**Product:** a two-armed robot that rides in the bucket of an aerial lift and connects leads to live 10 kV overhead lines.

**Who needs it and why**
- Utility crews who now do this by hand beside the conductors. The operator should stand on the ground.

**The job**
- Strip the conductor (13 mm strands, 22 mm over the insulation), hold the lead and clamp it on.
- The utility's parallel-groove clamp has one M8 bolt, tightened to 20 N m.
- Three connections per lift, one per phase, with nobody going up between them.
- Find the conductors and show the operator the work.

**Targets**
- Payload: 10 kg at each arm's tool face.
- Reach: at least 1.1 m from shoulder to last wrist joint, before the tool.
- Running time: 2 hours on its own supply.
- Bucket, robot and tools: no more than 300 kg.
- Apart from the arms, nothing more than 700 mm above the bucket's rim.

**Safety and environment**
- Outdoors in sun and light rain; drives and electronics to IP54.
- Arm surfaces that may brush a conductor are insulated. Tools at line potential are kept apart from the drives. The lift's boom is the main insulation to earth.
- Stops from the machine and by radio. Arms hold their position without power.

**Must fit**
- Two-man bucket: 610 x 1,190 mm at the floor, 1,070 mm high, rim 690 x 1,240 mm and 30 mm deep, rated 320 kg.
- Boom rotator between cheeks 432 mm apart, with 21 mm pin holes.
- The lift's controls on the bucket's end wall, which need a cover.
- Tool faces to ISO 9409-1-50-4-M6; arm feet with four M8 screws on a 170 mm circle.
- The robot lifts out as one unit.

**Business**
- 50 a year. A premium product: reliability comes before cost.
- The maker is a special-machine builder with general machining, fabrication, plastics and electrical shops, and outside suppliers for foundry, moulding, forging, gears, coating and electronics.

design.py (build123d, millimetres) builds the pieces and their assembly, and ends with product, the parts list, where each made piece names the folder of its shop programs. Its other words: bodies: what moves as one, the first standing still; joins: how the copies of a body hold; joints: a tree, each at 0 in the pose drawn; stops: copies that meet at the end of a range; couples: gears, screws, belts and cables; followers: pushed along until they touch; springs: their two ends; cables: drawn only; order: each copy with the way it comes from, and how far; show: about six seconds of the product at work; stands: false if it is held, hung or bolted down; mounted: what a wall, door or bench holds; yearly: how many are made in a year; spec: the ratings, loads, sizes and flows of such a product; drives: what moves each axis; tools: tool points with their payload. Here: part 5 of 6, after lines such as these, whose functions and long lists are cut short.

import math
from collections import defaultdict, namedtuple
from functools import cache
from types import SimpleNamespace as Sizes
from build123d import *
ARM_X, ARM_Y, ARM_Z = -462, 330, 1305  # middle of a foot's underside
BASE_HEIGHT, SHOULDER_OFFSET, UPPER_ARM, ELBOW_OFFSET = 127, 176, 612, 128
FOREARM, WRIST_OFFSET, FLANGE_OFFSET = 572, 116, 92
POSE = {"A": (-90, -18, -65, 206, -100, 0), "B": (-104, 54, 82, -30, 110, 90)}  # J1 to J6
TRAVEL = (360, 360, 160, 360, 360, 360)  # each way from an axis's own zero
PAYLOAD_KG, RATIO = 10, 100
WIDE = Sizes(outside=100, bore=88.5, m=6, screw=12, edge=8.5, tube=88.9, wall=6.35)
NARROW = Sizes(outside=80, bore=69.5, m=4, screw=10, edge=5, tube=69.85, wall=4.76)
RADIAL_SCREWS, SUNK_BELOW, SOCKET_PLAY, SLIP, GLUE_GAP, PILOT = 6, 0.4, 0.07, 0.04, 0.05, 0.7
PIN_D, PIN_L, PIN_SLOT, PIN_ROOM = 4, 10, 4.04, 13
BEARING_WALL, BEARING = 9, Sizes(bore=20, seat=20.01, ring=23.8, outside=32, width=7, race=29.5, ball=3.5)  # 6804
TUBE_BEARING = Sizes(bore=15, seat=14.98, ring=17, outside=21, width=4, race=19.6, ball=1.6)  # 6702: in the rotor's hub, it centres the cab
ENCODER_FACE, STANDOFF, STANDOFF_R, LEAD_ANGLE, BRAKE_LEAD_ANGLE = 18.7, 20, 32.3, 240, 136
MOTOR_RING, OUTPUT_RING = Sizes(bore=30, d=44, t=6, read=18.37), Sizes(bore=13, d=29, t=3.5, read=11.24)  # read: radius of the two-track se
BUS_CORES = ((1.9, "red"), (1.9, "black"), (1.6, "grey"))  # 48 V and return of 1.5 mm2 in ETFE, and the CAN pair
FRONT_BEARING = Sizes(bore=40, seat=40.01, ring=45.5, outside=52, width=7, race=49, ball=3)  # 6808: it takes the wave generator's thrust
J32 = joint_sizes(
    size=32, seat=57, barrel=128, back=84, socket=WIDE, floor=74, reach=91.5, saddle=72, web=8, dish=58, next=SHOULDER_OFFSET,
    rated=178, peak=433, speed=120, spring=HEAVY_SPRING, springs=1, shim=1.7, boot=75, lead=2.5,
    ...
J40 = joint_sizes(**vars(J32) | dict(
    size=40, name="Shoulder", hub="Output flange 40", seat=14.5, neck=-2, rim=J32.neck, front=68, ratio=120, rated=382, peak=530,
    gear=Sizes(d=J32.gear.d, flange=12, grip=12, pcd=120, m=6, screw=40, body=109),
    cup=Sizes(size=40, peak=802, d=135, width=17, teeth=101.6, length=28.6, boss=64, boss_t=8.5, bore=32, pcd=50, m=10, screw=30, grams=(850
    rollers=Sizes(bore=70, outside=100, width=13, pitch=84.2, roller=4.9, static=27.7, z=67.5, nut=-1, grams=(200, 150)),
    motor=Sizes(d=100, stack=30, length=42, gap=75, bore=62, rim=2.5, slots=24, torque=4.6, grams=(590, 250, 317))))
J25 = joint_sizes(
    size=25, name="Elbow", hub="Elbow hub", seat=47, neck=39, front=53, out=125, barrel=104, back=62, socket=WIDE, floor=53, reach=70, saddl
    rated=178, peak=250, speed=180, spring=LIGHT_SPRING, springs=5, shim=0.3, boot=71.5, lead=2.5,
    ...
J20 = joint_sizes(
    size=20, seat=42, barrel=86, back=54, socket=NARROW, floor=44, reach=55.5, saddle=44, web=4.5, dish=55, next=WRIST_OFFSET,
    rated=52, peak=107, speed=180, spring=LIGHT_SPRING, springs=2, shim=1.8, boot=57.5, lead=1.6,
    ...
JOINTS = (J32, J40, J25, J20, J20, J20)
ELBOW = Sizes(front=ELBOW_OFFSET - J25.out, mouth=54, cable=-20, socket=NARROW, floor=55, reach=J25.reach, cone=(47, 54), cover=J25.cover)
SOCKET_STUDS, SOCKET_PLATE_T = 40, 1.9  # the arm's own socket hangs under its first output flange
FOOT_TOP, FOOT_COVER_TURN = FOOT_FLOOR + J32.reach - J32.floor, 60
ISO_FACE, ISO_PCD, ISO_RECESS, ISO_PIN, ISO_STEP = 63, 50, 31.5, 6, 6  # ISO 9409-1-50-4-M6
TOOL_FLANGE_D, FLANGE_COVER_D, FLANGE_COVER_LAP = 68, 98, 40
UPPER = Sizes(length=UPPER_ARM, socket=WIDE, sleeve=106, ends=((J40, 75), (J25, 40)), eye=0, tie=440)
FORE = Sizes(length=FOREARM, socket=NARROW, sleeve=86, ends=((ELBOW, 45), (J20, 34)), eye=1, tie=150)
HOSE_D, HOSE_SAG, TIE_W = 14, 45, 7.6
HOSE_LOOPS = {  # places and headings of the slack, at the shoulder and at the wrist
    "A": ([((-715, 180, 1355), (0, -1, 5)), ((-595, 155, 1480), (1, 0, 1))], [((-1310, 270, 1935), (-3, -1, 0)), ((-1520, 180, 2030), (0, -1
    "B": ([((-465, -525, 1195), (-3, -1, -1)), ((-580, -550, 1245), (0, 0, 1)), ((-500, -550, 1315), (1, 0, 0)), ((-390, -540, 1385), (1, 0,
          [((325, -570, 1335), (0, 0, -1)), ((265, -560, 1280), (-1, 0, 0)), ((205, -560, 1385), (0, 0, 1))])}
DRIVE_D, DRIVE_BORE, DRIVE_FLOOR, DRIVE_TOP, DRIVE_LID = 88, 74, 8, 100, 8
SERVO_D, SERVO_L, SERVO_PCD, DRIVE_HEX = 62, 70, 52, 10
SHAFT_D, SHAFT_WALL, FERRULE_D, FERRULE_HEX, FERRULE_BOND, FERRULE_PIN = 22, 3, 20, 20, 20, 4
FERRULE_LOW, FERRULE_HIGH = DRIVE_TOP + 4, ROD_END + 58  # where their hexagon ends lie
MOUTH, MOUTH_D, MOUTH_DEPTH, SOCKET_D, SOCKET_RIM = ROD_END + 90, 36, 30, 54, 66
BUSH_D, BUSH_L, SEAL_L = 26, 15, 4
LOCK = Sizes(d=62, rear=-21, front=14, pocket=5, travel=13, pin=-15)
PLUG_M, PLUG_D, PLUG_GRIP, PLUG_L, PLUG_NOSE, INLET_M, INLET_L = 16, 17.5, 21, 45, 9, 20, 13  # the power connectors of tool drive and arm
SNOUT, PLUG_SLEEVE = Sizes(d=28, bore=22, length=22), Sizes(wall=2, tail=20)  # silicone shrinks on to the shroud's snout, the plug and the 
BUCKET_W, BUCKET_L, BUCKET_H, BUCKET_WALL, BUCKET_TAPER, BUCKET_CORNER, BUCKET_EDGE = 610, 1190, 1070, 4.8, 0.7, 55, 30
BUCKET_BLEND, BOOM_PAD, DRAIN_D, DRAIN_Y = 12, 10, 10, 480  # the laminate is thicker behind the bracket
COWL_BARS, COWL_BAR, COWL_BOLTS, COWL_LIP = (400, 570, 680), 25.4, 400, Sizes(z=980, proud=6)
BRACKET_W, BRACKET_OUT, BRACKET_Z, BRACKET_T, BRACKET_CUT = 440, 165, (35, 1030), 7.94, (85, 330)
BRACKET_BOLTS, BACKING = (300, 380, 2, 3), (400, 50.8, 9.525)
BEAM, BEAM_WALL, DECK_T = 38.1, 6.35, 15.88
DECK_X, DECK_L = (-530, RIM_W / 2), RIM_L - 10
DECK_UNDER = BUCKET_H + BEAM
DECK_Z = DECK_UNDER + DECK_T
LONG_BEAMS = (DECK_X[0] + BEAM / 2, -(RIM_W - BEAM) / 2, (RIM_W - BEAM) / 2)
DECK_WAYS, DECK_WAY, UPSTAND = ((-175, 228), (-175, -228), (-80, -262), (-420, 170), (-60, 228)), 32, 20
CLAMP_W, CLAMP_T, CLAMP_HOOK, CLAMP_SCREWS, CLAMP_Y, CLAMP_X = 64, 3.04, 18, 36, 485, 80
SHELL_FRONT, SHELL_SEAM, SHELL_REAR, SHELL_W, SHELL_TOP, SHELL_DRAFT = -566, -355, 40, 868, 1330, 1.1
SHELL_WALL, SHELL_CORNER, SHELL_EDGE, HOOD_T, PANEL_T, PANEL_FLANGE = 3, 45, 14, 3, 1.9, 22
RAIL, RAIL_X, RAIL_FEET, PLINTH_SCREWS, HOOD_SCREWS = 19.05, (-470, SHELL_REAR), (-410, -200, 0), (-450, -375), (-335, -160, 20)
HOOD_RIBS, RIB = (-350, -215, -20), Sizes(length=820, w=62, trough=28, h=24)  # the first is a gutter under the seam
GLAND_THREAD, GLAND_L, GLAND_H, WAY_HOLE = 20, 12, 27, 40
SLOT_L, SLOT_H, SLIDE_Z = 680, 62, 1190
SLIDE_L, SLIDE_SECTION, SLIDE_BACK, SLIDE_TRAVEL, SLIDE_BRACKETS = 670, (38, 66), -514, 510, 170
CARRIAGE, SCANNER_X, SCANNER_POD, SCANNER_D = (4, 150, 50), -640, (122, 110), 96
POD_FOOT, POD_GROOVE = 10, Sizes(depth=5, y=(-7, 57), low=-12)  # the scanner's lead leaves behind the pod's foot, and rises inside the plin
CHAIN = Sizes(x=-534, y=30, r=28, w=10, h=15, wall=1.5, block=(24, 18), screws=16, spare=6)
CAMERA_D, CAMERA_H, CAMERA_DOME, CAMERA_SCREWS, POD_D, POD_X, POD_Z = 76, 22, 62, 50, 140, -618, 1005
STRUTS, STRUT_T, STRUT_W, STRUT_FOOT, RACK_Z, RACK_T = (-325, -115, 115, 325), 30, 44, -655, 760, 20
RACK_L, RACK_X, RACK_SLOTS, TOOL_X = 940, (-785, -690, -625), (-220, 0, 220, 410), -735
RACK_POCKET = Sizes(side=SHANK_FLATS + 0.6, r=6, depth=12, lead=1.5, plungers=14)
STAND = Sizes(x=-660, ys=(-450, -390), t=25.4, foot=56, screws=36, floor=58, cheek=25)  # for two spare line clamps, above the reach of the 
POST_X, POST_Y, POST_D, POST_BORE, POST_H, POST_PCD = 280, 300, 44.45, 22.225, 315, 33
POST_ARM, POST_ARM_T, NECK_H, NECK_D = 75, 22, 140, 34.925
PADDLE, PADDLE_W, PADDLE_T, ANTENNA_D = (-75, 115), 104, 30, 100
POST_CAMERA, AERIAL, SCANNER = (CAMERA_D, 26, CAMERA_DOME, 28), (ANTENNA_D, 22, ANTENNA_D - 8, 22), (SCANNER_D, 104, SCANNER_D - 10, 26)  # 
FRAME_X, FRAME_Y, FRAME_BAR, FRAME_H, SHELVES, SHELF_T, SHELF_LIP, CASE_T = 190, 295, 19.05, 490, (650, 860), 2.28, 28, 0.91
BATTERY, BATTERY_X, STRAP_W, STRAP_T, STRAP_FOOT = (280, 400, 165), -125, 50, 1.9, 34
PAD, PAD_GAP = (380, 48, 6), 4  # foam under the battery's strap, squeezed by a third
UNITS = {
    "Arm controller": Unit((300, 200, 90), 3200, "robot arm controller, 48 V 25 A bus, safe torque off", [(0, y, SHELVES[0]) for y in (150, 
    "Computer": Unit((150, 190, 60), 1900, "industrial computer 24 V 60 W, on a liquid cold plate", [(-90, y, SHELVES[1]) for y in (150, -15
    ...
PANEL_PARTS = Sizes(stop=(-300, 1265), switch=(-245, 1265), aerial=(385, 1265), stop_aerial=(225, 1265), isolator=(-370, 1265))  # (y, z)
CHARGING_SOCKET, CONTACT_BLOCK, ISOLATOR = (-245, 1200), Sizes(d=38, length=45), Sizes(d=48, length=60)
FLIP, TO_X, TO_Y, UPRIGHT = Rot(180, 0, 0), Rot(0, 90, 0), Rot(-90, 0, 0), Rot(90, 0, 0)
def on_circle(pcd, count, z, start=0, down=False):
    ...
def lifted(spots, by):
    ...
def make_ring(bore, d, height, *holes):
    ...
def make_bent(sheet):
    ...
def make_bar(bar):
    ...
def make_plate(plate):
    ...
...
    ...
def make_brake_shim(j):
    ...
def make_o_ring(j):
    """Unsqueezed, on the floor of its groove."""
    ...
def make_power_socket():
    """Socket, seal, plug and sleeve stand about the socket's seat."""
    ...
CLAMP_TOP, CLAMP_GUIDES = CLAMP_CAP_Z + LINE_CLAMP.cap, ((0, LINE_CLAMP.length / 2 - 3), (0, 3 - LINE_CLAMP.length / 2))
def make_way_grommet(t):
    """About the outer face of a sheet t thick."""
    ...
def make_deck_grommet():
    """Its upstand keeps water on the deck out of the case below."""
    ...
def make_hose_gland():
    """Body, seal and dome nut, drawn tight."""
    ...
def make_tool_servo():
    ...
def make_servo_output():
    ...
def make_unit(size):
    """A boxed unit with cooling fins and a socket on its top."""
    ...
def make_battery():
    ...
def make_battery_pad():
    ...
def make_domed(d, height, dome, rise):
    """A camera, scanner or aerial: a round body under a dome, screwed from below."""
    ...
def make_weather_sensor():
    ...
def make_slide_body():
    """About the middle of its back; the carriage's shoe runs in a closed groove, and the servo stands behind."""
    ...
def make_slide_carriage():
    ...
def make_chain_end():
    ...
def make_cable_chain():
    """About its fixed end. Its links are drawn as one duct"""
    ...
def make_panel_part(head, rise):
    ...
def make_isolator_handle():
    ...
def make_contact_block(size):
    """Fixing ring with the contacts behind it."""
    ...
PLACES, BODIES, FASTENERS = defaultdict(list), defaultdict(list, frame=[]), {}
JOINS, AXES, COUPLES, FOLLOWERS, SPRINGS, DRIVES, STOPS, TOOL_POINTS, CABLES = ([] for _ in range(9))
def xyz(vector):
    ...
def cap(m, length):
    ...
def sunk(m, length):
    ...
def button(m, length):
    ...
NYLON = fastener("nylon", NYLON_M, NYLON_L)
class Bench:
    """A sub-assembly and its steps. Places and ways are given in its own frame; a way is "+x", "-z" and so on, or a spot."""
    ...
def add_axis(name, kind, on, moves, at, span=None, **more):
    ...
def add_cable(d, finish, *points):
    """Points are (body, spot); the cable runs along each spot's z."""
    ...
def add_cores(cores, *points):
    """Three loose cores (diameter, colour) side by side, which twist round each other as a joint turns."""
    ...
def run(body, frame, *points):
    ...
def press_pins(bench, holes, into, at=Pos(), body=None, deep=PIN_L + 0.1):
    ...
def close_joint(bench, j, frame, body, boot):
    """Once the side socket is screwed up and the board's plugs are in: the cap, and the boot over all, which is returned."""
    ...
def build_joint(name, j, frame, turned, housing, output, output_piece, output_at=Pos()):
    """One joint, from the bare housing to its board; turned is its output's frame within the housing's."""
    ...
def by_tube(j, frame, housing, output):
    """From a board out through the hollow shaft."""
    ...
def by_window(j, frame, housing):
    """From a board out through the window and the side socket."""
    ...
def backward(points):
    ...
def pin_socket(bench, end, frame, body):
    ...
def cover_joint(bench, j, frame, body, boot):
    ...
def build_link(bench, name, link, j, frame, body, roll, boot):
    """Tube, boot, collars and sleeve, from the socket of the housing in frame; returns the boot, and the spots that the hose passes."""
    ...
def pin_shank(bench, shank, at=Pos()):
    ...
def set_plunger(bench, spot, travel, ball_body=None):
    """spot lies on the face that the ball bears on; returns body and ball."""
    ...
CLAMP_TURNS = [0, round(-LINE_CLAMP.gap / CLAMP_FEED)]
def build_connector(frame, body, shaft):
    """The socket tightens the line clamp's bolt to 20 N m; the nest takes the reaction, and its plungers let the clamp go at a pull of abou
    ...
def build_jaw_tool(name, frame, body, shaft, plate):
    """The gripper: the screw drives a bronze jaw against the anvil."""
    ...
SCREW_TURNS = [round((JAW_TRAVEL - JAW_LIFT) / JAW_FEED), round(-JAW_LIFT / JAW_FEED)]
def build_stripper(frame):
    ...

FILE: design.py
def build_tool_drive(arm, label, flange, flange_copy, with_tool):
    """From the tool flange out: servo, insulating rod, bayonet coupling and the tool in it."""
    body, shaft_body = f"{label} hand", f"{label} tool drive"
    cover = Bench(f"{label} flange cover", flange * Pos(0, 0, -FLANGE_OFFSET), body)
    cover.put("Flange cover")
    cover.put_all("Nylon nut M3", shroud_nuts(), "+z", 30)
    arm.mount(cover, flange, 60)
    JOINS.append([arm.put("Dowel pin 6x14", flange * Pos(ISO_PCD / 2, 0, -8), flange, 15, body), flange_copy, "press"])
    arm.put("Drive body", flange, flange, FLANGE_COVER_LAP + 10, body)
    arm.screw(cap(6, 16), iso_spots(DRIVE_FLOOR), flange, body)
    inlet = flange * DRIVE_INLET
    for piece in ("Socket seal", "Power socket"):
        arm.put(piece, inlet, inlet, 20, body)
    motor = Bench(f"{label} servo", flange, body)
    socket = motor.put("Rod socket")
    servo = motor.step([motor.place("Tool servo"), motor.place("Tool servo output", body=shaft_body)], "-z", 40)
    motor.screw(cap(4, 16), ROD_SOCKET_HOLES[1].spots)
    arm.mount(motor, flange, 80)
    arm.screw(cap(4, 16), ROD_SOCKET_HOLES[0].spots, flange, body)
    shroud = arm.put("Drive shroud", flange, flange, 155, body)
    arm.screw(NYLON, SHROUD_SCREWS, flange, body)
    arm.put("Power plug", inlet, inlet, PLUG_L, body)
    JOINS.append([arm.put("Plug sleeve", inlet, body=body, in_place="opened"), shroud, "press"])
    add_cores(BUS_CORES, (body, inlet * Pos(0, 0, -INLET_L) * FLIP), *run(body, flange, (-20, 0, DRIVE_TOP - SERVO_L, "+z")))

    shaft = Bench(f"{label} shaft", flange, shaft_body)
    core = shaft.put("Insulating shaft", Pos(0, 0, FERRULE_LOW + FERRULE_SHOULDER))
    for end in (Pos(0, 0, FERRULE_LOW), Pos(0, 0, FERRULE_HIGH) * FLIP):
        ferrule = shaft.put("Ferrule", end, end * FLIP, 35)
        JOINS.extend([[ferrule, core, "glue"], [shaft.put("Dowel pin 4x22", end * facing(-SHAFT_D / 2, 0, FERRULE_SHOULDER + PIN_EDGE, "+x"), "+x", 25), ferrule, "press"]])
    rod = Bench(f"{label} rod", flange, body)
    coupling = rod.put("Coupling")
    bush = rod.put("Bush", Pos(0, 0, BUSH_Z), "+z", 60)
    seal = rod.put("Shaft seal", Pos(0, 0, BUSH_Z + BUSH_L), "+z", 60)
    lock, spring_ends = f"{label} tool lock", [xyz((flange * Pos(0, 0, z)).position) for z in (MOUTH_STEP, MOUTH + LOCK.rear)]
    SPRINGS.append({"copy": rod.put("Lock spring", Pos(0, 0, MOUTH_STEP), "+z", 50), "from": [body, spring_ends[0]], "to": [lock, spring_ends[1]]})
    sleeve = rod.put("Lock sleeve", Pos(0, 0, MOUTH), "+z", 30, lock)
    key, _ = press_pins(rod, COUPLING_HOLES[0], coupling, deep=MOUTH_WALL - 0.5)
    add_axis(lock, "slide", body, lock, flange * Pos(0, 0, MOUTH + LOCK.pin), [-LOCK.travel, 0])
    STOPS.extend({"joint": lock, "at": at, "between": [sleeve, key]} for at in (-LOCK.travel, 0))
    if with_tool:
        tool = build_connector(flange * Pos(0, 0, MOUTH), body, shaft_body)
        rod.mount(tool, "+z", 60)
        pin_shank(rod, tool.shank, Pos(0, 0, MOUTH))
    rod.mount(shaft, "-z", 70)
    tube = rod.put("Insulating rod", Pos(0, 0, TUBE_SEAT), "-z", ROD_TUBE_L + 20)
    arm.mount(rod, flange, 50)
    JOINS.extend([[bush, coupling, "press"], [seal, coupling, "press"], [tube, coupling, "glue"], [tube, socket, "glue"]])
    add_axis(shaft_body, "hinge", body, shaft_body, flange * Pos(0, 0, FERRULE_LOW), CLAMP_TURNS if with_tool else None)
    DRIVES.append({"joint": shaft_body, "by": servo, "rated": 10, "peak": 25, "speed": 600})
    TOOL_POINTS.append({"on": flange_copy, "at": xyz(flange.position), "payload_kg": PAYLOAD_KG})


def fit_socket(arm, web):
    """The socket under the base joint; returns its seat."""
    plate, seat = Bench(f"socket of {arm.name}", web * Pos(0, 0, STANDOFF)), Pos(0, 0, SOCKET_PLATE_T)
    plate.put("Socket plate")
    for piece in ("Socket seal", "Power socket"):
        plate.put(piece, seat, "+z", 20)
    plate.put("Gland nut", FLIP, "-z", 20)
    arm.put_all("Standoff", [web * spot for spot in on_circle(SOCKET_STUDS, 2, 0)], web, 25)
    arm.mount(plate, web, 20)
    arm.screw(cap(3, 6), SOCKET_PLATE.holes[0].spots, plate.frame)
    return plate.frame * seat

def build_arm(label):
    """An arm from its base joint out; returns its bench, to be set into the foot."""
    q, names = POSE[label], [f"{label}{k + 1}" for k in range(6)]
    links = ["frame", *(f"{label} {link}" for link in ("shoulder", "upper arm", "forearm", "wrist 1", "wrist 2", "hand"))]
    turns = [Rot(0, 0, angle) for angle in (q[0], 180 - q[1], 180 + q[2], *q[3:])]
    j1 = Pos(ARM_X, ARMS[label], ARM_Z + BASE_HEIGHT) * turns[0] * FLIP
    j2 = j1 * Pos(SHOULDER_OFFSET, 0, 0) * Rot(0, -90, 0) * turns[1].inverse()
    j3 = j2 * Pos(UPPER_ARM, 0, 0) * Rot(0, 0, 180)
    elbow_at = Pos(0, 0, ELBOW_OFFSET) * FLIP
    elbow = j3 * turns[2] * elbow_at
    j4 = elbow * Pos(FOREARM, 0, 0) * Rot(0, 0, 180)
    j5 = j4 * turns[3] * Pos(0, 0, WRIST_OFFSET) * TO_X
    j6 = j5 * turns[4] * Pos(0, 0, WRIST_OFFSET) * TO_X
    frames, flange = (j1, j2, j3, j4, j5, j6), j6 * turns[5] * Pos(0, 0, FLANGE_OFFSET)

    sides, modules = [], []
    for k, piece in enumerate(("Output flange 32", None, "Elbow", "Output flange 20", "Output flange 20", "Tool flange")):  # the shoulder's flange comes with its gear case
        sides.append((links[k + 1], links[k]) if k < 2 else (links[k], links[k + 1]))  # the first two housings ride on the link that they move
        add_axis(names[k], "hinge", links[k], links[k + 1], frames[k] * FLIP if k == 0 else frames[k], [-TRAVEL[k] - q[k], TRAVEL[k] - q[k]])
        add_axis(f"{names[k]} rotor", "hinge", sides[k][0], f"{names[k]} rotor", frames[k] * FLIP if k == 1 else frames[k])
        modules.append(build_joint(names[k], JOINTS[k], frames[k], turns[k], *sides[k], piece, elbow_at if piece == "Elbow" else Pos()))

    arm, roll = Bench(f"arm {label}"), 180 if q[2] > 0 else 0  # the hose lies inside the elbow's bend

    def join_on(bench, k, way, boot, group=None):
        bench.mount(group or modules[k], way, 30)
        pin_socket(bench, JOINTS[k], frames[k], sides[k][0])
        return close_joint(bench, JOINTS[k], frames[k], sides[k][0], boot)

    wrist = Bench(f"wrist {label}")
    wrist.mount(modules[3])
    boots = {k: join_on(wrist, k, frames[k - 1], "Wrist boot") for k in (4, 5)}
    for k in (5, 4):
        cover_joint(wrist, J20, frames[k], links[k], boots[k])
    arm.mount(modules[1])
    boots[1], upper_eyes = build_link(arm, "Upper arm", UPPER, J40, j2, links[2], 180 - roll, "Shoulder boot")
    boots[0] = join_on(arm, 0, j2, "Base boot")
    arm.put("Base skirt", j1, j1, 60, links[1])
    boots[2] = join_on(arm, 2, j2 * SIDE, "Upper arm boot")
    press_pins(arm, pin_hole(NARROW, ELBOW.floor, SIDE), modules[2].flange, elbow, links[3])
    elbow_boot, fore_eyes = build_link(arm, "Forearm", FORE, J25, elbow, links[3], roll, "Elbow boot")
    boots[3] = join_on(arm, 3, elbow * SIDE, "Forearm boot", wrist)  # this boot waits on the forearm, and is drawn forward over its joint
    cover_joint(arm, J20, j4, links[3], boots[3])
    cover_joint(arm, J25, elbow, links[3], elbow_boot)
    for k in (2, 1, 0):
        cover_joint(arm, JOINTS[k], frames[k], sides[k][0], boots[k])
    build_tool_drive(arm, label, flange, modules[5].flange, with_tool=label == "A")

    tube, window = ([way(JOINTS[k], frames[k], *sides[k][:count]) for k in range(6)] for way, count in ((by_tube, 2), (by_window, 1)))
    arm.inlet = fit_socket(arm, j1 * turns[0] * Pos(0, 0, J32.out + J32.web))
    add_cores(BUS_CORES, *tube[0], ("frame", arm.inlet * Pos(0, 0, -INLET_L)))
    for points in (window[0] + backward(tube[1]), window[1] + backward(window[2]), tube[2] + run(links[3], elbow, *[(x, 0, ELBOW.cable, "+x") for x in (20, ELBOW.reach)]) + backward(window[3]),
                   tube[3] + backward(window[4]), tube[4] + backward(window[5])):
        add_cores(BUS_CORES, *points)
    outlet, ties = HOSE_OUTLETS[label], (upper_eyes[1][1].position, fore_eyes[0][1].position)
    chord = (ties[0] + ties[1]) / 2
    sag = loop(links[2], [(chord + (chord - (j3.position + elbow.position) / 2).normalized() * HOSE_SAG, ties[1] - ties[0])])
    add_cable(HOSE_D - 1, "#b84a08 rubber", ("frame", outlet * Pos(0, 0, -GLAND_L)), ("frame", outlet * Pos(0, 0, GLAND_H)), *loop(links[1], HOSE_LOOPS[label][0]),
              *upper_eyes, *sag, *fore_eyes, *loop(links[4], HOSE_LOOPS[label][1]), *[(links[6], flange * DRIVE_INLET * Pos(0, 0, PLUG_L + out) * FLIP) for out in (PLUG_SLEEVE.tail, 0)])
    return arm


def loop(body, points):
    return [(body, Plane(at, z_dir=way).location) for at, way in points]


def build_frame():
    """The equipment frame, with what stands on its shelves."""
    frame = Bench("equipment frame")
    for level, piece in zip(SHELVES, ("Lower shelf", "Upper shelf")):
        loaded, at = Bench(piece), Pos(-SHELF_L / 2, 0, level - SHELF_LIP) * ALONG_X
        loaded.put(piece, at)
        if level == SHELVES[1]:
            loaded.put_all("Shelf grommet", [Pos(x, y, level) for x, y in SHELF_WAYS], "+z", 8)
        for name, unit in UNITS.items():
            for spot in (Pos(*s) for s in unit.spots if s[2] == level):
                loaded.put(name, spot, "+z", 20)
                loaded.screw(cap(5, 10), lifted(unit_spots(unit.size), SHELF_T), spot)
        frame.mount(loaded, "+z" if frame.steps else None)
    for x, y in ((sx * FRAME_X, sy * FRAME_Y) for sx in (1, -1) for sy in (1, -1)):
        frame.put("Frame post", facing(x, y, DECK_UNDER - FRAME_H / 2, "-x"), "+y" if y > 0 else "-y", 20)
        frame.screw(cap(5, 10), [facing(x, math.copysign(SHELF_W / 2 - SHELF_T, y), z - LIP_SCREW, "-y" if y > 0 else "+y") for z in SHELVES])
    for angle, way in ((-90, "+x"), (90, "-x")):
        at = Pos(0, 0, FRAME_LOW) * Rot(0, 0, angle) * Pos(0, 0.5, 0)
        frame.put("Case panel", at, way, CASE_D + 10)
        frame.screw(button(5, 8), CASE_PANEL.holes[0].spots, at)
        frame.put("Case grommet", at * CASE_PANEL.holes[1].spots[0], way, 8)
    return frame


def post_place(side):
    return Pos(POST_X, side * POST_Y, DECK_Z) * Rot(0, 0, 90 - 90 * side)


def build_post(side):
    post = Bench("left post" if side > 0 else "right post", post_place(side))
    arm_at, neck_at = Pos(0, 0, POST_H), Pos(0, POST_ARM, POST_H + POST_ARM_T)
    paddle_at = neck_at * Pos(0, 0, NECK_H)
    post.put("Sensor neck", neck_at)
    post.put("Sensor paddle", paddle_at, "+z", 20)
    post.screw(cap(4, 16), on_circle(NECK_PCD, 4, ARM_GRIP, 45), paddle_at)
    for piece, y in zip(("Post camera", "Aerial"), PADDLE):
        post.put(piece, paddle_at * Pos(0, y, PADDLE_T), "+z", 20)
        post.screw(cap(4, 12), camera_spots(PADDLE_T - PADDLE_TOP), paddle_at * Pos(0, y))
    post.put("Post arm", arm_at, "-z", 20)
    post.screw(cap(4, 16), on_circle(NECK_PCD, 4, -ARM_GRIP, 45, True), neck_at)
    post.put("Sensor post", way="-z", travel=20)
    post.screw(cap(5, 16), on_circle(POST_PCD, 4, ARM_GRIP, 45), arm_at, deep=POST_ARM_T)
    return post


def build_rack():
    rack = Bench("rack")
    rack.put("Tool rack", Pos(0, 0, RACK_Z))
    stands = rack.put_all("Clamp stand", STAND_PLACES, "+z", 20)
    rack.screw(cap(5, 30), TOOL_RACK.holes[1].spots, Pos(0, 0, RACK_Z))
    for stand, at in zip(stands, STAND_PLACES):
        seat = at * facing(0, STAND.floor + CLAMP_TOP, STAND.t / 2, "-y")
        _, jaw, _ = rack.step([rack.place(f"Line clamp {part}", seat) for part in ("base", "cap", "bolt")], "+z", 40)
        JOINS.append([jaw, stand, "rests"])
        set_plunger(rack, at * STAND_DETENT, 20)
    rack.put_all("Rack strut", STRUT_PLACES, "+z", 20)
    rack.screw_on_washers(cap(8, 40), [Pos(STRUT_FOOT, y, RACK_Z) * FLIP for y in STRUTS])
    return rack


STRUT_PLACES = [Pos(0, y + STRUT_T / 2, 0) * UPRIGHT for y in STRUTS]
BEAM_Z = BUCKET_H + BEAM / 2
LONG_BEAM_PLACES = [Pos(x, 0, BEAM_Z) * Rot(0, 0, math.copysign(90, x)) for x in LONG_BEAMS]
END_BEAM_PLACES = [Pos(DECK_MIDDLE, y, BEAM_Z) for y in (-END_BEAM_Y, END_BEAM_Y)]
SCANNER_PLACE = Pos(SCANNER_X, -SLIDE_TRAVEL / 2, SLIDE_Z)


def ribbed(piece, at, ribs):
    shell = Bench(piece.lower())
    skin = shell.put(piece, at)
    JOINS.extend([rib, skin, "glue"] for rib in shell.put_all("Hood rib", [Pos(x, RIB.length / 2, SHELL_TOP - HOOD_T) * UPRIGHT for x in ribs], "-z", SHELL_H))
    return shell


def build_rear_panel():
    panel = Bench("rear panel", PANEL_PLACE)
    sheet = panel.put("Rear panel")
    JOINS.extend([nut, sheet, "press"] for nut in panel.put_all("Clinch nut M4", LIP_HOLES.spots, "-z", 5))
    JOINS.append([panel.put("Hood seal", Pos(0, PANEL_FLANGE + LIP_NUT, LIP_TOP), "+z", 10), sheet, "glue"])
    panel.put("Socket seal", *REAR_PANEL.holes[3].spots * 2, 5)
    pairs = [(piece, "Contact block") for piece in ("Emergency stop", "Key switch", "Radio aerial", "Radio aerial")] + [("Isolator handle", "Isolator"), ("Charging socket", "Gland nut")]
    for (front, back), spot in zip(pairs, REAR_PANEL.holes[1].spots + REAR_PANEL.holes[3].spots):
        panel.put(front, spot, spot, 20)
        panel.put(back, spot * Pos(0, 0, -PANEL_T) * (FLIP if back == "Gland nut" else Pos()), spot * FLIP, 20)
    return panel


def build_deck():
    """All that is lowered into the bucket as one unit."""
    deck, plate = Bench("deck"), Pos(0, 0, DECK_UNDER)
    deck.put("Deck plate", plate)
    deck.put_all("Pedestal", [Pos(ARM_X, y, DECK_Z) for y in ARMS.values()], "+z", 20)
    deck.screw(sunk(8, 30), DECK_BOTTOM.pedestals, plate)
    inlets = [Pos(ARM_X, y, DECK_Z) * PEDESTAL_INLET for y in ARMS.values()]
    for piece in ("Socket seal", "Power socket", "Power plug"):
        deck.put_all(piece, inlets, inlets[0], 20)
    deck.put_all("Deck grommet", [Pos(x, y, DECK_Z) for x, y in DECK_WAYS], "+z", DECK_T + 5)
    for name in ("Cooler", "Fuse box", "Contactor", "Fuse holder"):
        deck.put_all(name, [Pos(*at) for at in UNITS[name].spots], "+z", 20)
    deck.screw(cap(5, 25), DECK_BOTTOM.units, plate)
    deck.screw(cap(5, 12), DECK_BOTTOM.in_pockets, plate)
    deck.put("Front beam", LONG_BEAM_PLACES[0], "-z", 20)
    deck.put_all("Rim beam", LONG_BEAM_PLACES[1:], "-z", 20)
    deck.put_all("End beam", END_BEAM_PLACES, "-z", 50)
    deck.screw(sunk(6, 25), DECK_TOP.beams, plate)
    deck.mount(build_frame(), "-z", 60)
    deck.screw(sunk(8, 30), DECK_TOP.frame, plate)
    deck.put("Battery", Pos(BATTERY_X, 0, DECK_Z), "+z", 20)
    strap = Pos(BATTERY_X - STRAP_W / 2, 0, DECK_Z) * ALONG_X
    padded = Bench("padded strap")
    bow = padded.put("Battery strap", strap)
    JOINS.append([padded.put("Battery pad", Pos(BATTERY_X, 0, DECK_Z + BATTERY[2] + PAD_GAP), "-z", 20), bow, "glue"])
    deck.mount(padded, "+z", BATTERY[2] + 14)
    deck.screw(cap(5, 16), BATTERY_STRAP.holes[0].spots, strap)

    slide, carriage = Bench("slide"), Pos(CARRIAGE_X - SCANNER_X, 0, 0) * SCANNER_PLACE
    track = slide.step([slide.place("Scanner slide", Pos(SLIDE_BACK, 0, SLIDE_Z)), slide.place("Scanner carriage", carriage, "scanner")])
    brackets = [Pos(SLIDE_BACK, y + SLIDE_BRACKET.width / 2, DECK_Z) * UPRIGHT for y in (SLIDE_BRACKETS, -SLIDE_BRACKETS)]
    slide.put_all("Slide bracket", brackets, "+x", 20)
    slide.screw(cap(5, 12), [at * spot for at in brackets for spot in SLIDE_BRACKET.holes[0].spots])
    chain, tray, arm = Bench("cable chain"), Pos(0, 0, TRAY_Z), carriage * CHAIN_ARM_PLACE
    chain.put("Chain tray", tray)
    chain.step([chain.place("Cable chain", CHAIN_FIXED), chain.place("Chain end", CHAIN_MOVING, "scanner")], "+z", 20)
    chain.screw(button(3, 8), CHAIN_TRAY.holes[0].spots, tray)
    slide.mount(chain, "+z", 20)
    slide.screw(sunk(3, 8), CHAIN_TRAY.holes[1].spots, tray)
    slide.put("Chain arm", arm, "+z", 60, "scanner")
    slide.screw(button(3, 8), [spot for holes in CHAIN_ARM.holes for spot in holes.spots], arm, "scanner")
    deck.mount(slide, "-x", 200)
    deck.screw(cap(5, 16), [at * spot for at in brackets for spot in SLIDE_BRACKET.holes[1].spots])
    add_axis("scanner", "slide", "frame", "scanner", SCANNER_PLACE * TO_Y, [0, SLIDE_TRAVEL])
    DRIVES.append({"joint": "scanner", "by": track, "rated": 100, "peak": 250, "speed": 200})
    STOPS.extend({"joint": "scanner", "at": end, "between": track[::-1]} for end in (0, SLIDE_TRAVEL))

    feet = [Pos(ARM_X, y, ARM_Z) for y in ARMS.values()]
    foot_copies = deck.put_all("Arm foot", feet, "+z", 20)
    for foot, copy in zip(feet, foot_copies):
        press_pins(deck, FOOT_HOLES[2], copy, foot)
    deck.screw(cap(8, 25), [foot * spot for foot in feet for spot in FOOT_HOLES[0].spots])
    deck.put_all("Plinth stay", STAY_PLACES, "+z", 30)
    deck.screw(button(4, 10), [at * PLINTH_STAY.holes[0].spots[0] for at in STAY_PLACES])
    deck.put_all("Hood rail", both_sides(RAIL_MIDDLE, RAIL_Y, SHELL_SCREW_Z), "+z", 20)
    deck.screw(cap(5, 30), lifted(DECK_TOP.rails, RAIL), plate)
    plinth = ribbed("Plinth", Pos(), HOOD_RIBS[:1])
    for outlet in HOSE_OUTLETS.values():
        plinth.put("Hose gland", outlet, outlet, GLAND_L + 2)
        plinth.put("Gland nut", outlet * Pos(0, 0, -SHELL_WALL) * FLIP, outlet * FLIP, GLAND_L)
    deck.mount(plinth, "+z", 260)
    deck.screw(button(4, 10), PLINTH_HOLES[0].spots)

    head = Bench("scanner head", SCANNER_PLACE, "scanner")
    head.put("Scanner pod")
    head.put("Laser scanner", TO_Y * Pos(0, 0, 6 - SCANNER_POD[1] / 2), "+y", 120)
    head.screw(cap(4, 12), camera_spots(-SCANNER_POD[1] / 2), TO_Y)
    deck.mount(head, "-x", 30)
    deck.screw_on_washers(cap(5, 20), SCANNER_FEET, SCANNER_PLACE, "scanner")
    pod = Bench("camera pod", POD_PLACE)
    pod.put("Camera pod")
    pod.put("Line camera", Pos(0, 0, POD_L - CAMERA_H), "+z", 30)
    pod.screw(cap(4, 12), camera_spots(POD_L - CAMERA_H - 6))
    deck.mount(pod, "-x", 30)
    deck.screw_on_washers(cap(6, 16), POD_SPOTS, POD_PLACE)
    deck.mount(build_rack(), "-x", 60)
    deck.screw_on_washers(cap(6, 40), [at * spot for at in STRUT_PLACES for spot in RACK_STRUT.holes[0].spots])

    for label, foot, copy, inlet in zip(ARMS, feet, foot_copies, inlets):
        arm = build_arm(label)
        arm.put("Power plug", arm.inlet, arm.inlet, 20)  # it is drawn up through the foot on its slack, to the hanging arm
        deck.mount(arm, "+z", 90)
        deck.screw(sunk(WIDE.m, WIDE.screw), lifted(FOOT_HOLES[1].spots, -SUNK_BELOW), foot)
        halves = [foot * Rot(0, 0, FOOT_COVER_TURN + half) for half in (0, 180)]
        JOINS.extend([deck.put("Foot cover", at, at * TO_X, 90), copy, "clamp"] for at in halves)
        for nut in (at * FOOT_COVER_NUT for at in halves):
            deck.put("Nylon nut M3", nut, nut, 60)
        deck.screw(NYLON, [at * FOOT_COVER_SCREW for at in halves], deep=50)
        wire_arm(label, inlet, arm.inlet)
    hood = Pos(HOOD_START, 0, DECK_Z) * ALONG_X
    deck.mount(ribbed("Hood", hood, HOOD_RIBS[1:]), "+x", HOOD.width + 10)
    deck.screw(button(4, 10), on_flanks(SHELL_W / 2, HOOD_SCREWS))
    deck.mount(build_rear_panel(), "+x", ISOLATOR.length + 10)
    deck.screw(button(4, 10), REAR_PANEL.holes[0].spots, PANEL_PLACE)
    deck.screw_on_washers(button(4, 12), HOOD.holes[1].spots, hood)
    deck.put("Weather sensor", Pos(POST_X, 0, DECK_Z), "+x", 100)
    for side in (1, -1):
        deck.mount(build_post(side), "+x", 300)
    deck.screw(cap(5, 25), DECK_BOTTOM.posts + DECK_BOTTOM.weather, plate)
    wire_deck()
    return deck


def fixed(*points):
    return run("frame", Pos(), *points)


def out_of(name, k=0):
    """Out of the socket on top of a boxed unit."""
    (length, _, height), (x, y, z) = UNITS[name].size, UNITS[name].spots[k]
    return fixed((x + 17 - length / 2, y, z + height + 12, "+z"))


def up_deck(k, dx=0, dy=0):
    x, y = DECK_WAYS[k]
    return fixed((x + dx, y + dy, DECK_UNDER, "+z"), (x + dx, y + dy, DECK_Z + UPSTAND, "+z"))


def up_shelf(k, dx=0, dy=0):
    x, y = SHELF_WAYS[k]
    return fixed((x + dx, y + dy, SHELVES[1], "+z"), (x + dx, y + dy, SHELVES[1] + 70, "+z"))

def wire_arm(label, inlet, arm_inlet):
    """The arm's bus and the tool drive's hose, from their controller."""
    y, k = ARMS[label], list(ARMS).index(label)
    side, outlet = math.copysign(1, y), HOSE_OUTLETS[label]
    add_cable(8, "grey rubber", *out_of("Arm controller", k), *up_shelf(0, -6, side * 8), *up_deck(k, -8),
              *fixed((-245, side * 245, DECK_Z + 80, "-x")), ("frame", inlet * Pos(0, 0, PLUG_L) * FLIP))
    pedestal = Pos(ARM_X, y, DECK_Z)
    slack = run("frame", pedestal, (25, 14, 52, "+y"), (0, 30, 40, "-x"), (-30, 0, 30, "-y"), (0, -30, 22, "+x"), (20, -12, 26, "+y"), (0, 0, 65, "+z"))
    add_cores(BUS_CORES, ("frame", inlet * Pos(0, 0, -INLET_L) * FLIP), *slack, ("frame", arm_inlet * Pos(0, 0, PLUG_L) * FLIP))
    add_cable(7, "grey rubber", *out_of("Arm controller", k), *up_shelf(0, 6, side * 8), *up_deck(k, 0, side * 8),
              *fixed((-290, side * 215, outlet.position.Z, "-x")), *[("frame", outlet * Pos(0, 0, -depth)) for depth in (150, GLAND_L)])


def wire_deck():
    def link(d, start, *rest):
        add_cable(d, "black rubber", *start, *[point for part in rest[:-1] for point in part], *backward(rest[-1]))

    def behind(part, block=CONTACT_BLOCK):
        y, z = getattr(PANEL_PARTS, part)
        return fixed((SHELL_REAR - block.length, y, z, "-x"))

    def arch(start, end, rise=60):
        """The crown between two cable ends that point up."""
        a, b = start[-1][1].position, end[-1][1].position
        return [("frame", Plane(((a.X + b.X) / 2, (a.Y + b.Y) / 2, max(a.Z, b.Z) + rise), z_dir=(b.X - a.X, b.Y - a.Y, 0)).location)]

    def cold_plate(k, dy):
        return [(body, Pos(0, dy, -12) * at) for body, at in out_of("Computer", k)]

    (_, cooler_y, _), cooler_w = UNITS["Cooler"].spots[0], UNITS["Cooler"].size[1]
    for k, side in enumerate((1, -1)):  # coolant: from the cooler through both cold plates and back
        add_cable(6, "blue rubber", *cold_plate(k, side * 40), *up_deck(4, -side * 6), *fixed((DECK_WAYS[4][0] - side * 6, cooler_y - cooler_w / 2, DECK_Z + 50, "+y")))
    add_cable(6, "blue rubber", *cold_plate(0, -40), *fixed((-120, 0, SHELVES[1] + 140, "-y")), *backward(cold_plate(1, 40)))
    fuse, fuses, (isolator_y, isolator_z) = out_of("Fuse holder"), out_of("Fuse box"), PANEL_PARTS.isolator
    link(13, fixed((BATTERY_X + BATTERY[0] / 2 - 35, -BATTERY[1] / 2 - 14, DECK_Z + BATTERY[2] - 50, "-y")), fuse)
    link(13, fuse, fixed((SHELL_REAR - ISOLATOR.length + 15, isolator_y, isolator_z - ISOLATOR.d / 2, "-z")))
    link(13, behind("isolator", ISOLATOR), out_of("Contactor"))
    link(13, behind("isolator", ISOLATOR), fixed((-210, -315, isolator_z + 15, "-x")), fuses)
    for start, end in ((out_of("Contactor"), out_of("Contactor", 1)), (out_of("Contactor", 1), fuses)):
        link(13, start, arch(start, end, 50), end)
    link(8, fixed((SHELL_REAR + PANEL_T - INLET_L, *CHARGING_SOCKET, "-x")), fixed((-220, -265, DECK_Z + 105, "-x")), fuses)
    link(5, fuses, fixed((-315, -230, DECK_Z + 135, "+y"), (-345, -80, SLIDE_Z + 15, "+y")), fixed((SLIDE_BACK + 95, 0, SLIDE_Z + 15, "+x")))
    for d, start, end in ((4, ("Converter",), ("Safety relay",)), (4, ("Converter",), ("Stop receiver",)), (4, ("Stop receiver",), ("Safety relay",)), (4, ("Converter",), ("Network switch",)),
                          *((5, (source,), ("Computer", k)) for source in ("Converter", "Network switch") for k in (0, 1))):
        link(d, out_of(*start), arch(out_of(*start), out_of(*end)), out_of(*end))
    link(5, out_of("Converter"), up_deck(2, 1), arch(up_deck(2, 1), fuses), fuses)
    for k, side in enumerate((1, -1)):
        feed, coil = up_deck(2, -7.5, side * 4.5), up_deck(2, 1, side * 8.5)
        link(8, out_of("Arm controller", k), up_shelf(1, -8, side * 7), feed, arch(feed, fuses, 70 + 10 * k), fuses)
        link(5, out_of("Arm controller", k), up_shelf(1, 8, side * 8), out_of("Network switch"))
        link(4, out_of("Arm controller", k), up_shelf(1, 3, side * 2.5), arch(up_shelf(1, 3, side * 2.5), out_of("Safety relay"), 35), out_of("Safety relay"))
        link(4, out_of("Safety relay"), coil, arch(coil, out_of("Contactor", k), 35), out_of("Contactor", k))
    link(4, out_of("Safety relay"), up_deck(2, 8, -3), behind("stop"))
    link(4, out_of("Converter"), up_deck(2, 8, 3), behind("switch"))
    link(4, out_of("Stop receiver"), up_deck(4, 0, -7), behind("stop_aerial"))
    link(4, out_of("Network switch"), up_deck(0, 8, -4), fixed((-165, 226, DECK_Z + 130, "+z"), (-130, 270, DECK_Z + 165, "+y")), behind("aerial"))
    link(4, out_of("Converter"), up_deck(0, 0, -9), fixed((-172, 222, DECK_Z + 150, "+z")), out_of("Cooler"))
    link(6, out_of("Computer", 1), up_deck(1, 6, 5), fixed((-280, -222, SLIDE_Z - 10, "-x"), (-330, -120, SLIDE_Z, "+y")), fixed((SLIDE_BACK + 95, 0, SLIDE_Z, "+x")))
    link(4, out_of("Computer"), up_deck(0, 9, 4), fixed((-330, 215, DECK_Z + 65, "-x")), backward(up_deck(3)), fixed((POD_X + CAMERA_H, 0, POD_Z, "+x"), (DECK_X[0], 0, POD_Z, "+x")))
    foot, level, rise = CARRIAGE_X - SCANNER_X - POD_GROOVE.depth / 2, CHAIN.h / 2, POD_GROOVE.y[1] - 5
    in_pod = run("scanner", SCANNER_PLACE, (SCANNER_D / 2, -3, -3, "+x"), (foot - 12, -3, -3, "+x"), (foot, 9, -4, "+y"), (foot, rise - 13, -4, "+y"), (foot, rise, 9, "+z"),
                 (foot, rise, TRAY_Z - SLIDE_Z - 2, "+z"), (foot + 12, rise, CHAIN_MOVING.position.Z + level - SLIDE_Z, "+x"))
    bend = -CHAIN.block[1] / 2 - CHAIN.spare
    in_chain = run("scanner", CHAIN_MOVING, (0, CHAIN.block[1] / 2, level, "-y"), (0, bend, level, "-y"), (CHAIN.r, bend - CHAIN.r, level, "+x"), (2 * CHAIN.r, bend, level, "+y"))
    link(4, in_pod, in_chain, run("frame", CHAIN_FIXED, (0, CHAIN.block[1] / 2, level, "+y")), fixed((-330, 235, DECK_Z + 60, "+x")), backward(up_deck(0, 2, -2)), out_of("Computer"))
    link(4, out_of("Computer"), fixed((CASE_D, 0, CASE_INLET + 10, "+x"), (POST_X, 0, DECK_UNDER, "+z")), fixed((POST_X, 0, DECK_Z, "-z")))
    neck = POST_H + POST_ARM_T
    for k, side in enumerate((1, -1)):
        for dx, y, way, unit in ((2, PADDLE[0], "-y", ("Computer", k)), (-2, PADDLE[1], "+y", ("Network switch",))):
            up_post = run("frame", post_place(side), (dx, 0, -DECK_T, "+z"), (dx, 0, POST_H, "+z"), (dx, 15, POST_H + POST_ARM_T / 2, "+y"), (dx, POST_ARM - 12, POST_H + POST_ARM_T / 2, "+y"),
                          (dx, POST_ARM, neck, "+z"), (dx, POST_ARM, neck + NECK_H, "+z"), (0, POST_ARM + math.copysign(NECK_D / 2, y), neck + NECK_H + 15, way),
                          (0, POST_ARM + y - math.copysign(14, y), neck + NECK_H + 15, way), (0, POST_ARM + y, neck + NECK_H + PADDLE_T, "+z"))
            add_cable(3, "black rubber", *out_of(*unit), *fixed((CASE_D, side * 10, CASE_INLET + 3 * dx, "+x")), *up_post)


def build_robot():
    robot = Bench("robot")
    robot.put("Bucket")
    robot.put_all("Cover bar", [COWL_PLACE * Pos(0, z, 0) for z in COWL_BARS], "+y", 30)
    robot.screw_on_washers(cap(8, 25), [spot * FLIP for spot in lifted(COWL_BOLT_SPOTS, -BUCKET_WALL)])
    robot.put("Bucket bracket", BOOM_WALL * Pos(0, 0, BRACKET_Z[0]), "+x", 60)
    backing = [BOOM_WALL * facing(-BOOM_PAD - BACKING[2] / 2, 0, spot.position.Z, "-x") * Rot(0, 0, 90) for spot in BRACKET_SPOTS[:BRACKET_BOLTS[3]]]
    robot.put_all("Backing bar", backing, "-x", 30)
    robot.screw_on_washers(cap(10, 45), [at * spot for at in backing for spot in BACKING_BAR.holes[0].spots])
    robot.put_all("Lock nut M10", lifted(BUCKET_HOLES[0].spots, BRACKET_T), BUCKET_HOLES[0].spots[0], 20)
    robot.put("Control cover", COWL_PLACE, "+y", 40)
    robot.screw_on_washers(button(6, 16), COWL_HOLES[0].spots, COWL_PLACE)
    robot.mount(build_deck(), "+z", FRAME_H + 30)
    clamps = [(at, y) for at in LONG_BEAM_PLACES[1:] for y in (CLAMP_Y, -CLAMP_Y)]
    clamps += [(END_BEAM_PLACES[0], CLAMP_X - DECK_MIDDLE), (END_BEAM_PLACES[1] * Rot(0, 0, 180), DECK_MIDDLE - CLAMP_X)]
    for beam_at, along in clamps:
        at = beam_at * Plane((along + CLAMP_W / 2, -BEAM / 2, 0), (0, -1, 0), (-1, 0, 0)).location
        robot.put("Rim clamp", at, at * TO_X, 30)
        robot.screw_on_washers(button(6, 12), RIM_CLAMP.holes[0].spots, at)
    stripper_at, gripper_at = (Pos(TOOL_X, y, RACK_Z + RACK_FLOOR + COLLAR_Z[1]) * FLIP * Rot(0, 0, angle) for y, angle in ((RACK_SLOTS[3], 90), (RACK_SLOTS[0], 0)))
    add_axis("gripper screw", "hinge", "frame", "gripper screw", gripper_at, SCREW_TURNS)
    for tool in (build_stripper(stripper_at), build_jaw_tool("gripper", gripper_at, "frame", "gripper screw", "Gripper plate")):
        robot.mount(tool, path=[[0, 0, RACK_POCKET.depth + 1], [-150, 0, 0]])
        JOINS.append([tool.shank, "Tool rack-1", "rests"])
    for spot in (spot for y in RACK_SLOTS for spot in rack_detents(y)):
        set_plunger(robot, Pos(0, 0, RACK_Z) * spot, PLUNGER_WAY + PLUNGER_THREAD + 5)
    return robot


ORDER = build_robot().steps


def copies(piece, shape):
    return [place * shape for place in PLACES[piece]]


if __name__ == "__main__":
    assembly = Compound(children=[
        *copies("Bucket", make_bucket()),  # Bucket
        *copies("Bucket bracket", make_bucket_bracket()),  # Bucket bracket
        *copies("Cover bar", make_cover_bar()),  # Cover bar
        *copies("Washer M10", make_ring(10.5, 20, 2)),  # Washer M10
        *copies("Washer M8", make_ring(8.4, 16, 1.6)),  # Washer M8
        *copies("Backing bar", make_bar(BACKING_BAR)),  # Backing bar
        *copies("Lock nut M10", make_lock_nut()),  # Lock nut M10
        *copies("Control cover", make_control_cover()),  # Control cover
        *copies("Washer M6", make_ring(6.4, 12, 1.6)),  # Washer M6
        *copies("Deck plate", make_deck_plate()),  # Deck plate
        *copies("Pedestal", make_pedestal()),  # Pedestal
        *copies("Weather sensor", make_weather_sensor()),  # Weather sensor
        *copies("Cooler", make_unit(UNITS["Cooler"].size)),  # Cooler
        *copies("Front beam", make_bar(FRONT_BEAM)),  # Front beam
        *copies("Rim beam", make_bar(RIM_BEAM)),  # Rim beam
        *copies("End beam", make_bar(END_BEAM)),  # End beam
        *copies("Lower shelf", make_bent(shelf(SHELVES[0]))),  # Lower shelf
        *copies("Arm controller", make_unit(UNITS["Arm controller"].size)),  # Arm controller
        *copies("Upper shelf", make_bent(shelf(SHELVES[1]))),  # Upper shelf
        *copies("Shelf grommet", make_way_grommet(SHELF_T)),  # Shelf grommet
        *copies("Computer", make_unit(UNITS["Computer"].size)),  # Computer
        *copies("Network switch", make_unit(UNITS["Network switch"].size)),  # Network switch
        *copies("Converter", make_unit(UNITS["Converter"].size)),  # Converter
        *copies("Safety relay", make_unit(UNITS["Safety relay"].size)),  # Safety relay
        *copies("Contactor", make_unit(UNITS["Contactor"].size)),  # Contactor
        *copies("Fuse holder", make_unit(UNITS["Fuse holder"].size)),  # Fuse holder
        *copies("Fuse box", make_unit(UNITS["Fuse box"].size)),  # Fuse box
        *copies("Stop receiver", make_unit(UNITS["Stop receiver"].size)),  # Stop receiver
        *copies("Deck grommet", make_deck_grommet()),  # Deck grommet
        *copies("Frame post", make_bar(FRAME_POST)),  # Frame post
        *copies("Case panel", make_bent(CASE_PANEL)),  # Case panel
        *copies("Case grommet", make_way_grommet(CASE_T)),  # Case grommet
        *copies("Battery", make_battery()),  # Battery
        *copies("Battery strap", make_bent(BATTERY_STRAP)),  # Battery strap
        *copies("Battery pad", make_battery_pad()),  # Battery pad
        *copies("Scanner slide", make_slide_body()),  # Scanner slide
        *copies("Scanner carriage", make_slide_carriage()),  # Scanner carriage
        *copies("Slide bracket", make_bent(SLIDE_BRACKET)),  # Slide bracket
        *copies("Chain tray", make_plate(CHAIN_TRAY)),  # Chain tray
        *copies("Chain arm", make_bent(CHAIN_ARM)),  # Chain arm
        *copies("Cable chain", make_cable_chain()),  # Cable chain
        *copies("Chain end", make_chain_end()),  # Chain end
        *copies("Arm foot", make_arm_foot()),  # Arm foot
        *copies("Hood rail", make_bar(HOOD_RAIL)),  # Hood rail
        *copies("Rear panel", make_rear_panel()),  # Rear panel
        *copies("Hood seal", make_hood_seal()),  # Hood seal
        *copies("Clinch nut M4", make_clinch_nut()),  # Clinch nut M4
        *copies("Emergency stop", make_panel_part(40, 36)),  # Emergency stop
        *copies("Contact block", make_contact_block(CONTACT_BLOCK)),  # Contact block
        *copies("Isolator handle", make_isolator_handle()),  # Isolator handle
        *copies("Isolator", make_contact_block(ISOLATOR)),  # Isolator
        *copies("Charging socket", make_power_socket()),  # Charging socket
        *copies("Key switch", make_panel_part(22, 30)),  # Key switch
        *copies("Radio aerial", make_panel_part(26, 70)),  # Radio aerial
        *copies("Plinth", make_plinth()),  # Plinth
        *copies("Hose gland", make_hose_gland()),  # Hose gland
        *copies("Gland nut", make_hexagon(26, 6, GLAND_THREAD, 6)),  # Gland nut
        *copies("Hood", make_bent(HOOD)),  # Hood
        *copies("Hood rib", make_bent(HOOD_RIB)),  # Hood rib
        *copies("Plinth stay", make_bent(PLINTH_STAY)),  # Plinth stay
        *copies("Scanner pod", make_scanner_pod()),  # Scanner pod
        *copies("Laser scanner", make_domed(*SCANNER)),  # Laser scanner
        *copies("Washer M5", make_ring(5.3, 10, 1)),  # Washer M5
        *copies("Camera pod", make_camera_pod()),  # Camera pod
        *copies("Line camera", make_domed(CAMERA_D, CAMERA_H, CAMERA_DOME, 24)),  # Line camera
        *copies("Tool rack", make_tool_rack()),  # Tool rack
        *copies("Clamp holder", make_plate(CLAMP_HOLDER)),  # Clamp holder
        *copies("Clamp stand", make_plate(CLAMP_STAND)),  # Clamp stand
        *copies("Rack strut", make_plate(RACK_STRUT)),  # Rack strut
        *copies("Reducer housing 32", make_reducer_housing(J32)),  # Reducer housing 32
        *copies("Reducer output 32", make_reducer_output(J32)),  # Reducer output 32
        *copies("Wave generator 32", make_reducer_input(J32)),  # Wave generator 32
        *copies("Rotor shaft 32", make_rotor_shaft(J32)),  # Rotor shaft 32
        *copies("Motor rotor 32", make_motor_rotor(J32)),  # Motor rotor 32
        *copies("Housing 32", make_housing(J32)),  # Housing 32
        *copies("Bearing outer ring", make_bearing_ring(BEARING, BEARING.outside)),  # Bearing outer ring
        *copies("Bearing inner ring", make_bearing_ring(BEARING, BEARING.bore)),  # Bearing inner ring
        *copies("Tube bearing outer ring", make_bearing_ring(TUBE_BEARING, TUBE_BEARING.outside)),  # Tube bearing outer ring
        *copies("Tube bearing inner ring", make_bearing_ring(TUBE_BEARING, TUBE_BEARING.bore)),  # Tube bearing inner ring
        *copies("Stator 32", make_stator(J32)),  # Stator 32
        *copies("Windings 32", make_windings(J32)),  # Windings 32
        *copies("Brake spacer", make_brake_spacer()),  # Brake spacer
        *copies("Brake star", make_brake_star()),  # Brake star
        *copies("Brake plate", make_brake_plate()),  # Brake plate
        *copies("Disc spring 32", make_disc_spring(J32)),  # Disc spring 32
        *copies("Wave washer", make_wave_washer()),  # Wave washer
        *copies("Brake shim 32", make_brake_shim(J32)),  # Brake shim 32
        *copies("Brake shim 25", make_brake_shim(J25)),  # Brake shim 25
        *copies("Brake shim 20", make_brake_shim(J20)),  # Brake shim 20
        *copies("Brake nut", make_turned(BRAKE_NUT, BRAKE_NUT_HOLES)),  # Brake nut
        *copies("Dowel pin 4x10", make_pin(PIN_D, PIN_L)),  # Dowel pin 4x10
        *copies("Motor encoder ring", make_ring(MOTOR_RING.bore, MOTOR_RING.d, MOTOR_RING.t)),  # Motor encoder ring
        *copies("Brake solenoid", make_brake_solenoid()),  # Brake solenoid
        *copies("Brake pin", make_brake_pin()),  # Brake pin
        *copies("Output flange 32", make_output_flange(J32)),  # Output flange 32
        *copies("Cable tube 32", make_cable_tube(J32)),  # Cable tube 32
        *copies("Output encoder ring", make_ring(OUTPUT_RING.bore, OUTPUT_RING.d, OUTPUT_RING.t)),  # Output encoder ring

        *copies("Standoff", make_hexagon(5.5, STANDOFF, 3, 6, stud=6)),  # Standoff
        *copies("Drive board", make_drive_board()),  # Drive board
        *copies("Joint cap 32", make_joint_cap(J32)),  # Joint cap 32
        *copies("O-ring 32", make_o_ring(J32)),  # O-ring 32
        *copies("Housing 40", make_housing(J40)),  # Housing 40
        *copies("Stator 40", make_stator(J40)),  # Stator 40
        *copies("Windings 40", make_windings(J40)),  # Windings 40
        *copies("Motor rotor 40", make_motor_rotor(J40)),  # Motor rotor 40
        *copies("Rotor shaft 40", make_rotor_shaft(J40)),  # Rotor shaft 40
        *copies("Output flange 40", make_output_flange(J40)),  # Output flange 40
        *copies("Cable tube 40", make_cable_tube(J40)),  # Cable tube 40
        *copies("Front bearing outer ring", make_bearing_ring(FRONT_BEARING, FRONT_BEARING.outside)),  # Front bearing outer ring
        *copies("Front bearing inner ring", make_bearing_ring(FRONT_BEARING, FRONT_BEARING.bore)),  # Front bearing inner ring
        *copies("Shoulder circular spline", make_circular_spline(J40)),  # Shoulder circular spline
        *copies("Shoulder flexspline", make_flexspline(J40)),  # Shoulder flexspline
        *copies("Shoulder wave generator", make_wave_generator(J40)),  # Shoulder wave generator
        *copies("Shoulder bearing outer ring", make_roller_ring(J40.rollers, outer=True)),  # Shoulder bearing outer ring
        *copies("Shoulder bearing inner ring", make_roller_ring(J40.rollers, outer=False)),  # Shoulder bearing inner ring
        *copies("Shoulder gear case", make_gear_case(J40)),  # Shoulder gear case
        *copies("Shoulder outer nut", make_ring_nut(J40, outer=True)),  # Shoulder outer nut
        *copies("Shoulder inner nut", make_ring_nut(J40, outer=False)),  # Shoulder inner nut
        *copies("Shoulder cup ring", make_cup_ring(J40)),  # Shoulder cup ring
        *copies("Shoulder motor shield", make_motor_shield(J40)),  # Shoulder motor shield
        *copies("Elbow circular spline", make_circular_spline(J25)),  # Elbow circular spline
        *copies("Elbow flexspline", make_flexspline(J25)),  # Elbow flexspline
        *copies("Elbow wave generator", make_wave_generator(J25)),  # Elbow wave generator
        *copies("Elbow bearing outer ring", make_roller_ring(J25.rollers, outer=True)),  # Elbow bearing outer ring
        *copies("Elbow bearing inner ring", make_roller_ring(J25.rollers, outer=False)),  # Elbow bearing inner ring
        *copies("Elbow gear case", make_gear_case(J25)),  # Elbow gear case
        *copies("Elbow outer nut", make_ring_nut(J25, outer=True)),  # Elbow outer nut
        *copies("Elbow inner nut", make_ring_nut(J25, outer=False)),  # Elbow inner nut
        *copies("Elbow cup ring", make_cup_ring(J25)),  # Elbow cup ring
        *copies("Elbow motor shield", make_motor_shield(J25)),  # Elbow motor shield
        *copies("Elbow hub", make_elbow_hub()),  # Elbow hub
        *copies("Rotor shaft 25", make_rotor_shaft(J25)),  # Rotor shaft 25
        *copies("Motor rotor 25", make_motor_rotor(J25)),  # Motor rotor 25
        *copies("Housing 25", make_housing(J25)),  # Housing 25
        *copies("Stator 25", make_stator(J25)),  # Stator 25
        *copies("Windings 25", make_windings(J25)),  # Windings 25
        *copies("Disc spring 25", make_disc_spring(J25)),  # Disc spring 25
        *copies("Elbow", make_elbow()),  # Elbow
        *copies("Cable tube 25", make_cable_tube(J25)),  # Cable tube 25
        *copies("Joint cap 25", make_joint_cap(J25)),  # Joint cap 25
        *copies("O-ring 25", make_o_ring(J25)),  # O-ring 25
        *copies("Reducer housing 20", make_reducer_housing(J20)),  # Reducer housing 20
        *copies("Reducer output 20", make_reducer_output(J20)),  # Reducer output 20
        *copies("Wave generator 20", make_reducer_input(J20)),  # Wave generator 20
        *copies("Rotor shaft 20", make_rotor_shaft(J20)),  # Rotor shaft 20
        *copies("Motor rotor 20", make_motor_rotor(J20)),  # Motor rotor 20
        *copies("Housing 20", make_housing(J20)),  # Housing 20
        *copies("Stator 20", make_stator(J20)),  # Stator 20
        *copies("Windings 20", make_windings(J20)),  # Windings 20
        *copies("Disc spring 20", make_disc_spring(J20)),  # Disc spring 20
        *copies("Output flange 20", make_output_flange(J20)),  # Output flange 20
        *copies("Cable tube 20", make_cable_tube(J20)),  # Cable tube 20
        *copies("Joint cap 20", make_joint_cap(J20)),  # Joint cap 20
        *copies("O-ring 20", make_o_ring(J20)),  # O-ring 20
        *copies("Tool flange", make_tool_flange()),  # Tool flange
        *copies("Upper arm tube", make_link_tube(UPPER)),  # Upper arm tube
        *copies("Upper arm lower collar", make_collar(UPPER, 0)),  # Upper arm lower collar
        *copies("Upper arm sleeve", make_sleeve(UPPER)),  # Upper arm sleeve
        *copies("Upper arm upper collar", make_collar(UPPER, 1)),  # Upper arm upper collar
        *copies("Forearm tube", make_link_tube(FORE)),  # Forearm tube
        *copies("Forearm lower collar", make_collar(FORE, 0)),  # Forearm lower collar
        *copies("Forearm sleeve", make_sleeve(FORE)),  # Forearm sleeve
        *copies("Forearm upper collar", make_collar(FORE, 1)),  # Forearm upper collar
        *copies("Upper arm hose tie", make_hose_tie(UPPER)),  # Upper arm hose tie
        *copies("Forearm hose tie", make_hose_tie(FORE)),  # Forearm hose tie
        *copies("Base boot", make_boot("Base boot", J32)),  # Base boot
        *copies("Shoulder boot", make_boot("Shoulder boot", J40)),  # Shoulder boot
        *copies("Upper arm boot", make_boot("Upper arm boot", J25)),  # Upper arm boot
        *copies("Elbow boot", make_boot("Elbow boot", J25)),  # Elbow boot
        *copies("Forearm boot", make_boot("Forearm boot", J20)),  # Forearm boot
        *copies("Wrist boot", make_boot("Wrist boot", J20)),  # Wrist boot
        *copies("Base skirt", make_base_skirt()),  # Base skirt
        *copies("Cover lid 20", make_cover_lid(J20)),  # Cover lid 20
        *copies("Cover left 20", make_cover_half(J20)),  # Cover left 20
        *copies("Cover right 20", make_cover_half(J20, -1)),  # Cover right 20
        *copies("Cover lid 32", make_cover_lid(J32)),  # Cover lid 32
        *copies("Cover left 32", make_cover_half(J32)),  # Cover left 32
        *copies("Cover right 32", make_cover_half(J32, -1)),  # Cover right 32
        *copies("Cover lid 25", make_cover_lid(J25)),  # Cover lid 25
        *copies("Cover left 25", make_cover_half(J25)),  # Cover left 25
        *copies("Cover right 25", make_cover_half(J25, -1)),  # Cover right 25
        *copies("Flange cover", make_flange_cover()),  # Flange cover
        *copies("Dowel pin 6x14", make_pin(6, 14)),  # Dowel pin 6x14
        *copies("Drive body", make_drive_body()),  # Drive body
        *copies("Rod socket", make_turned(ROD_SOCKET, ROD_SOCKET_HOLES)),  # Rod socket
        *copies("Tool servo", make_tool_servo()),  # Tool servo
        *copies("Tool servo output", make_servo_output()),  # Tool servo output
        *copies("Drive shroud", make_drive_shroud()),  # Drive shroud
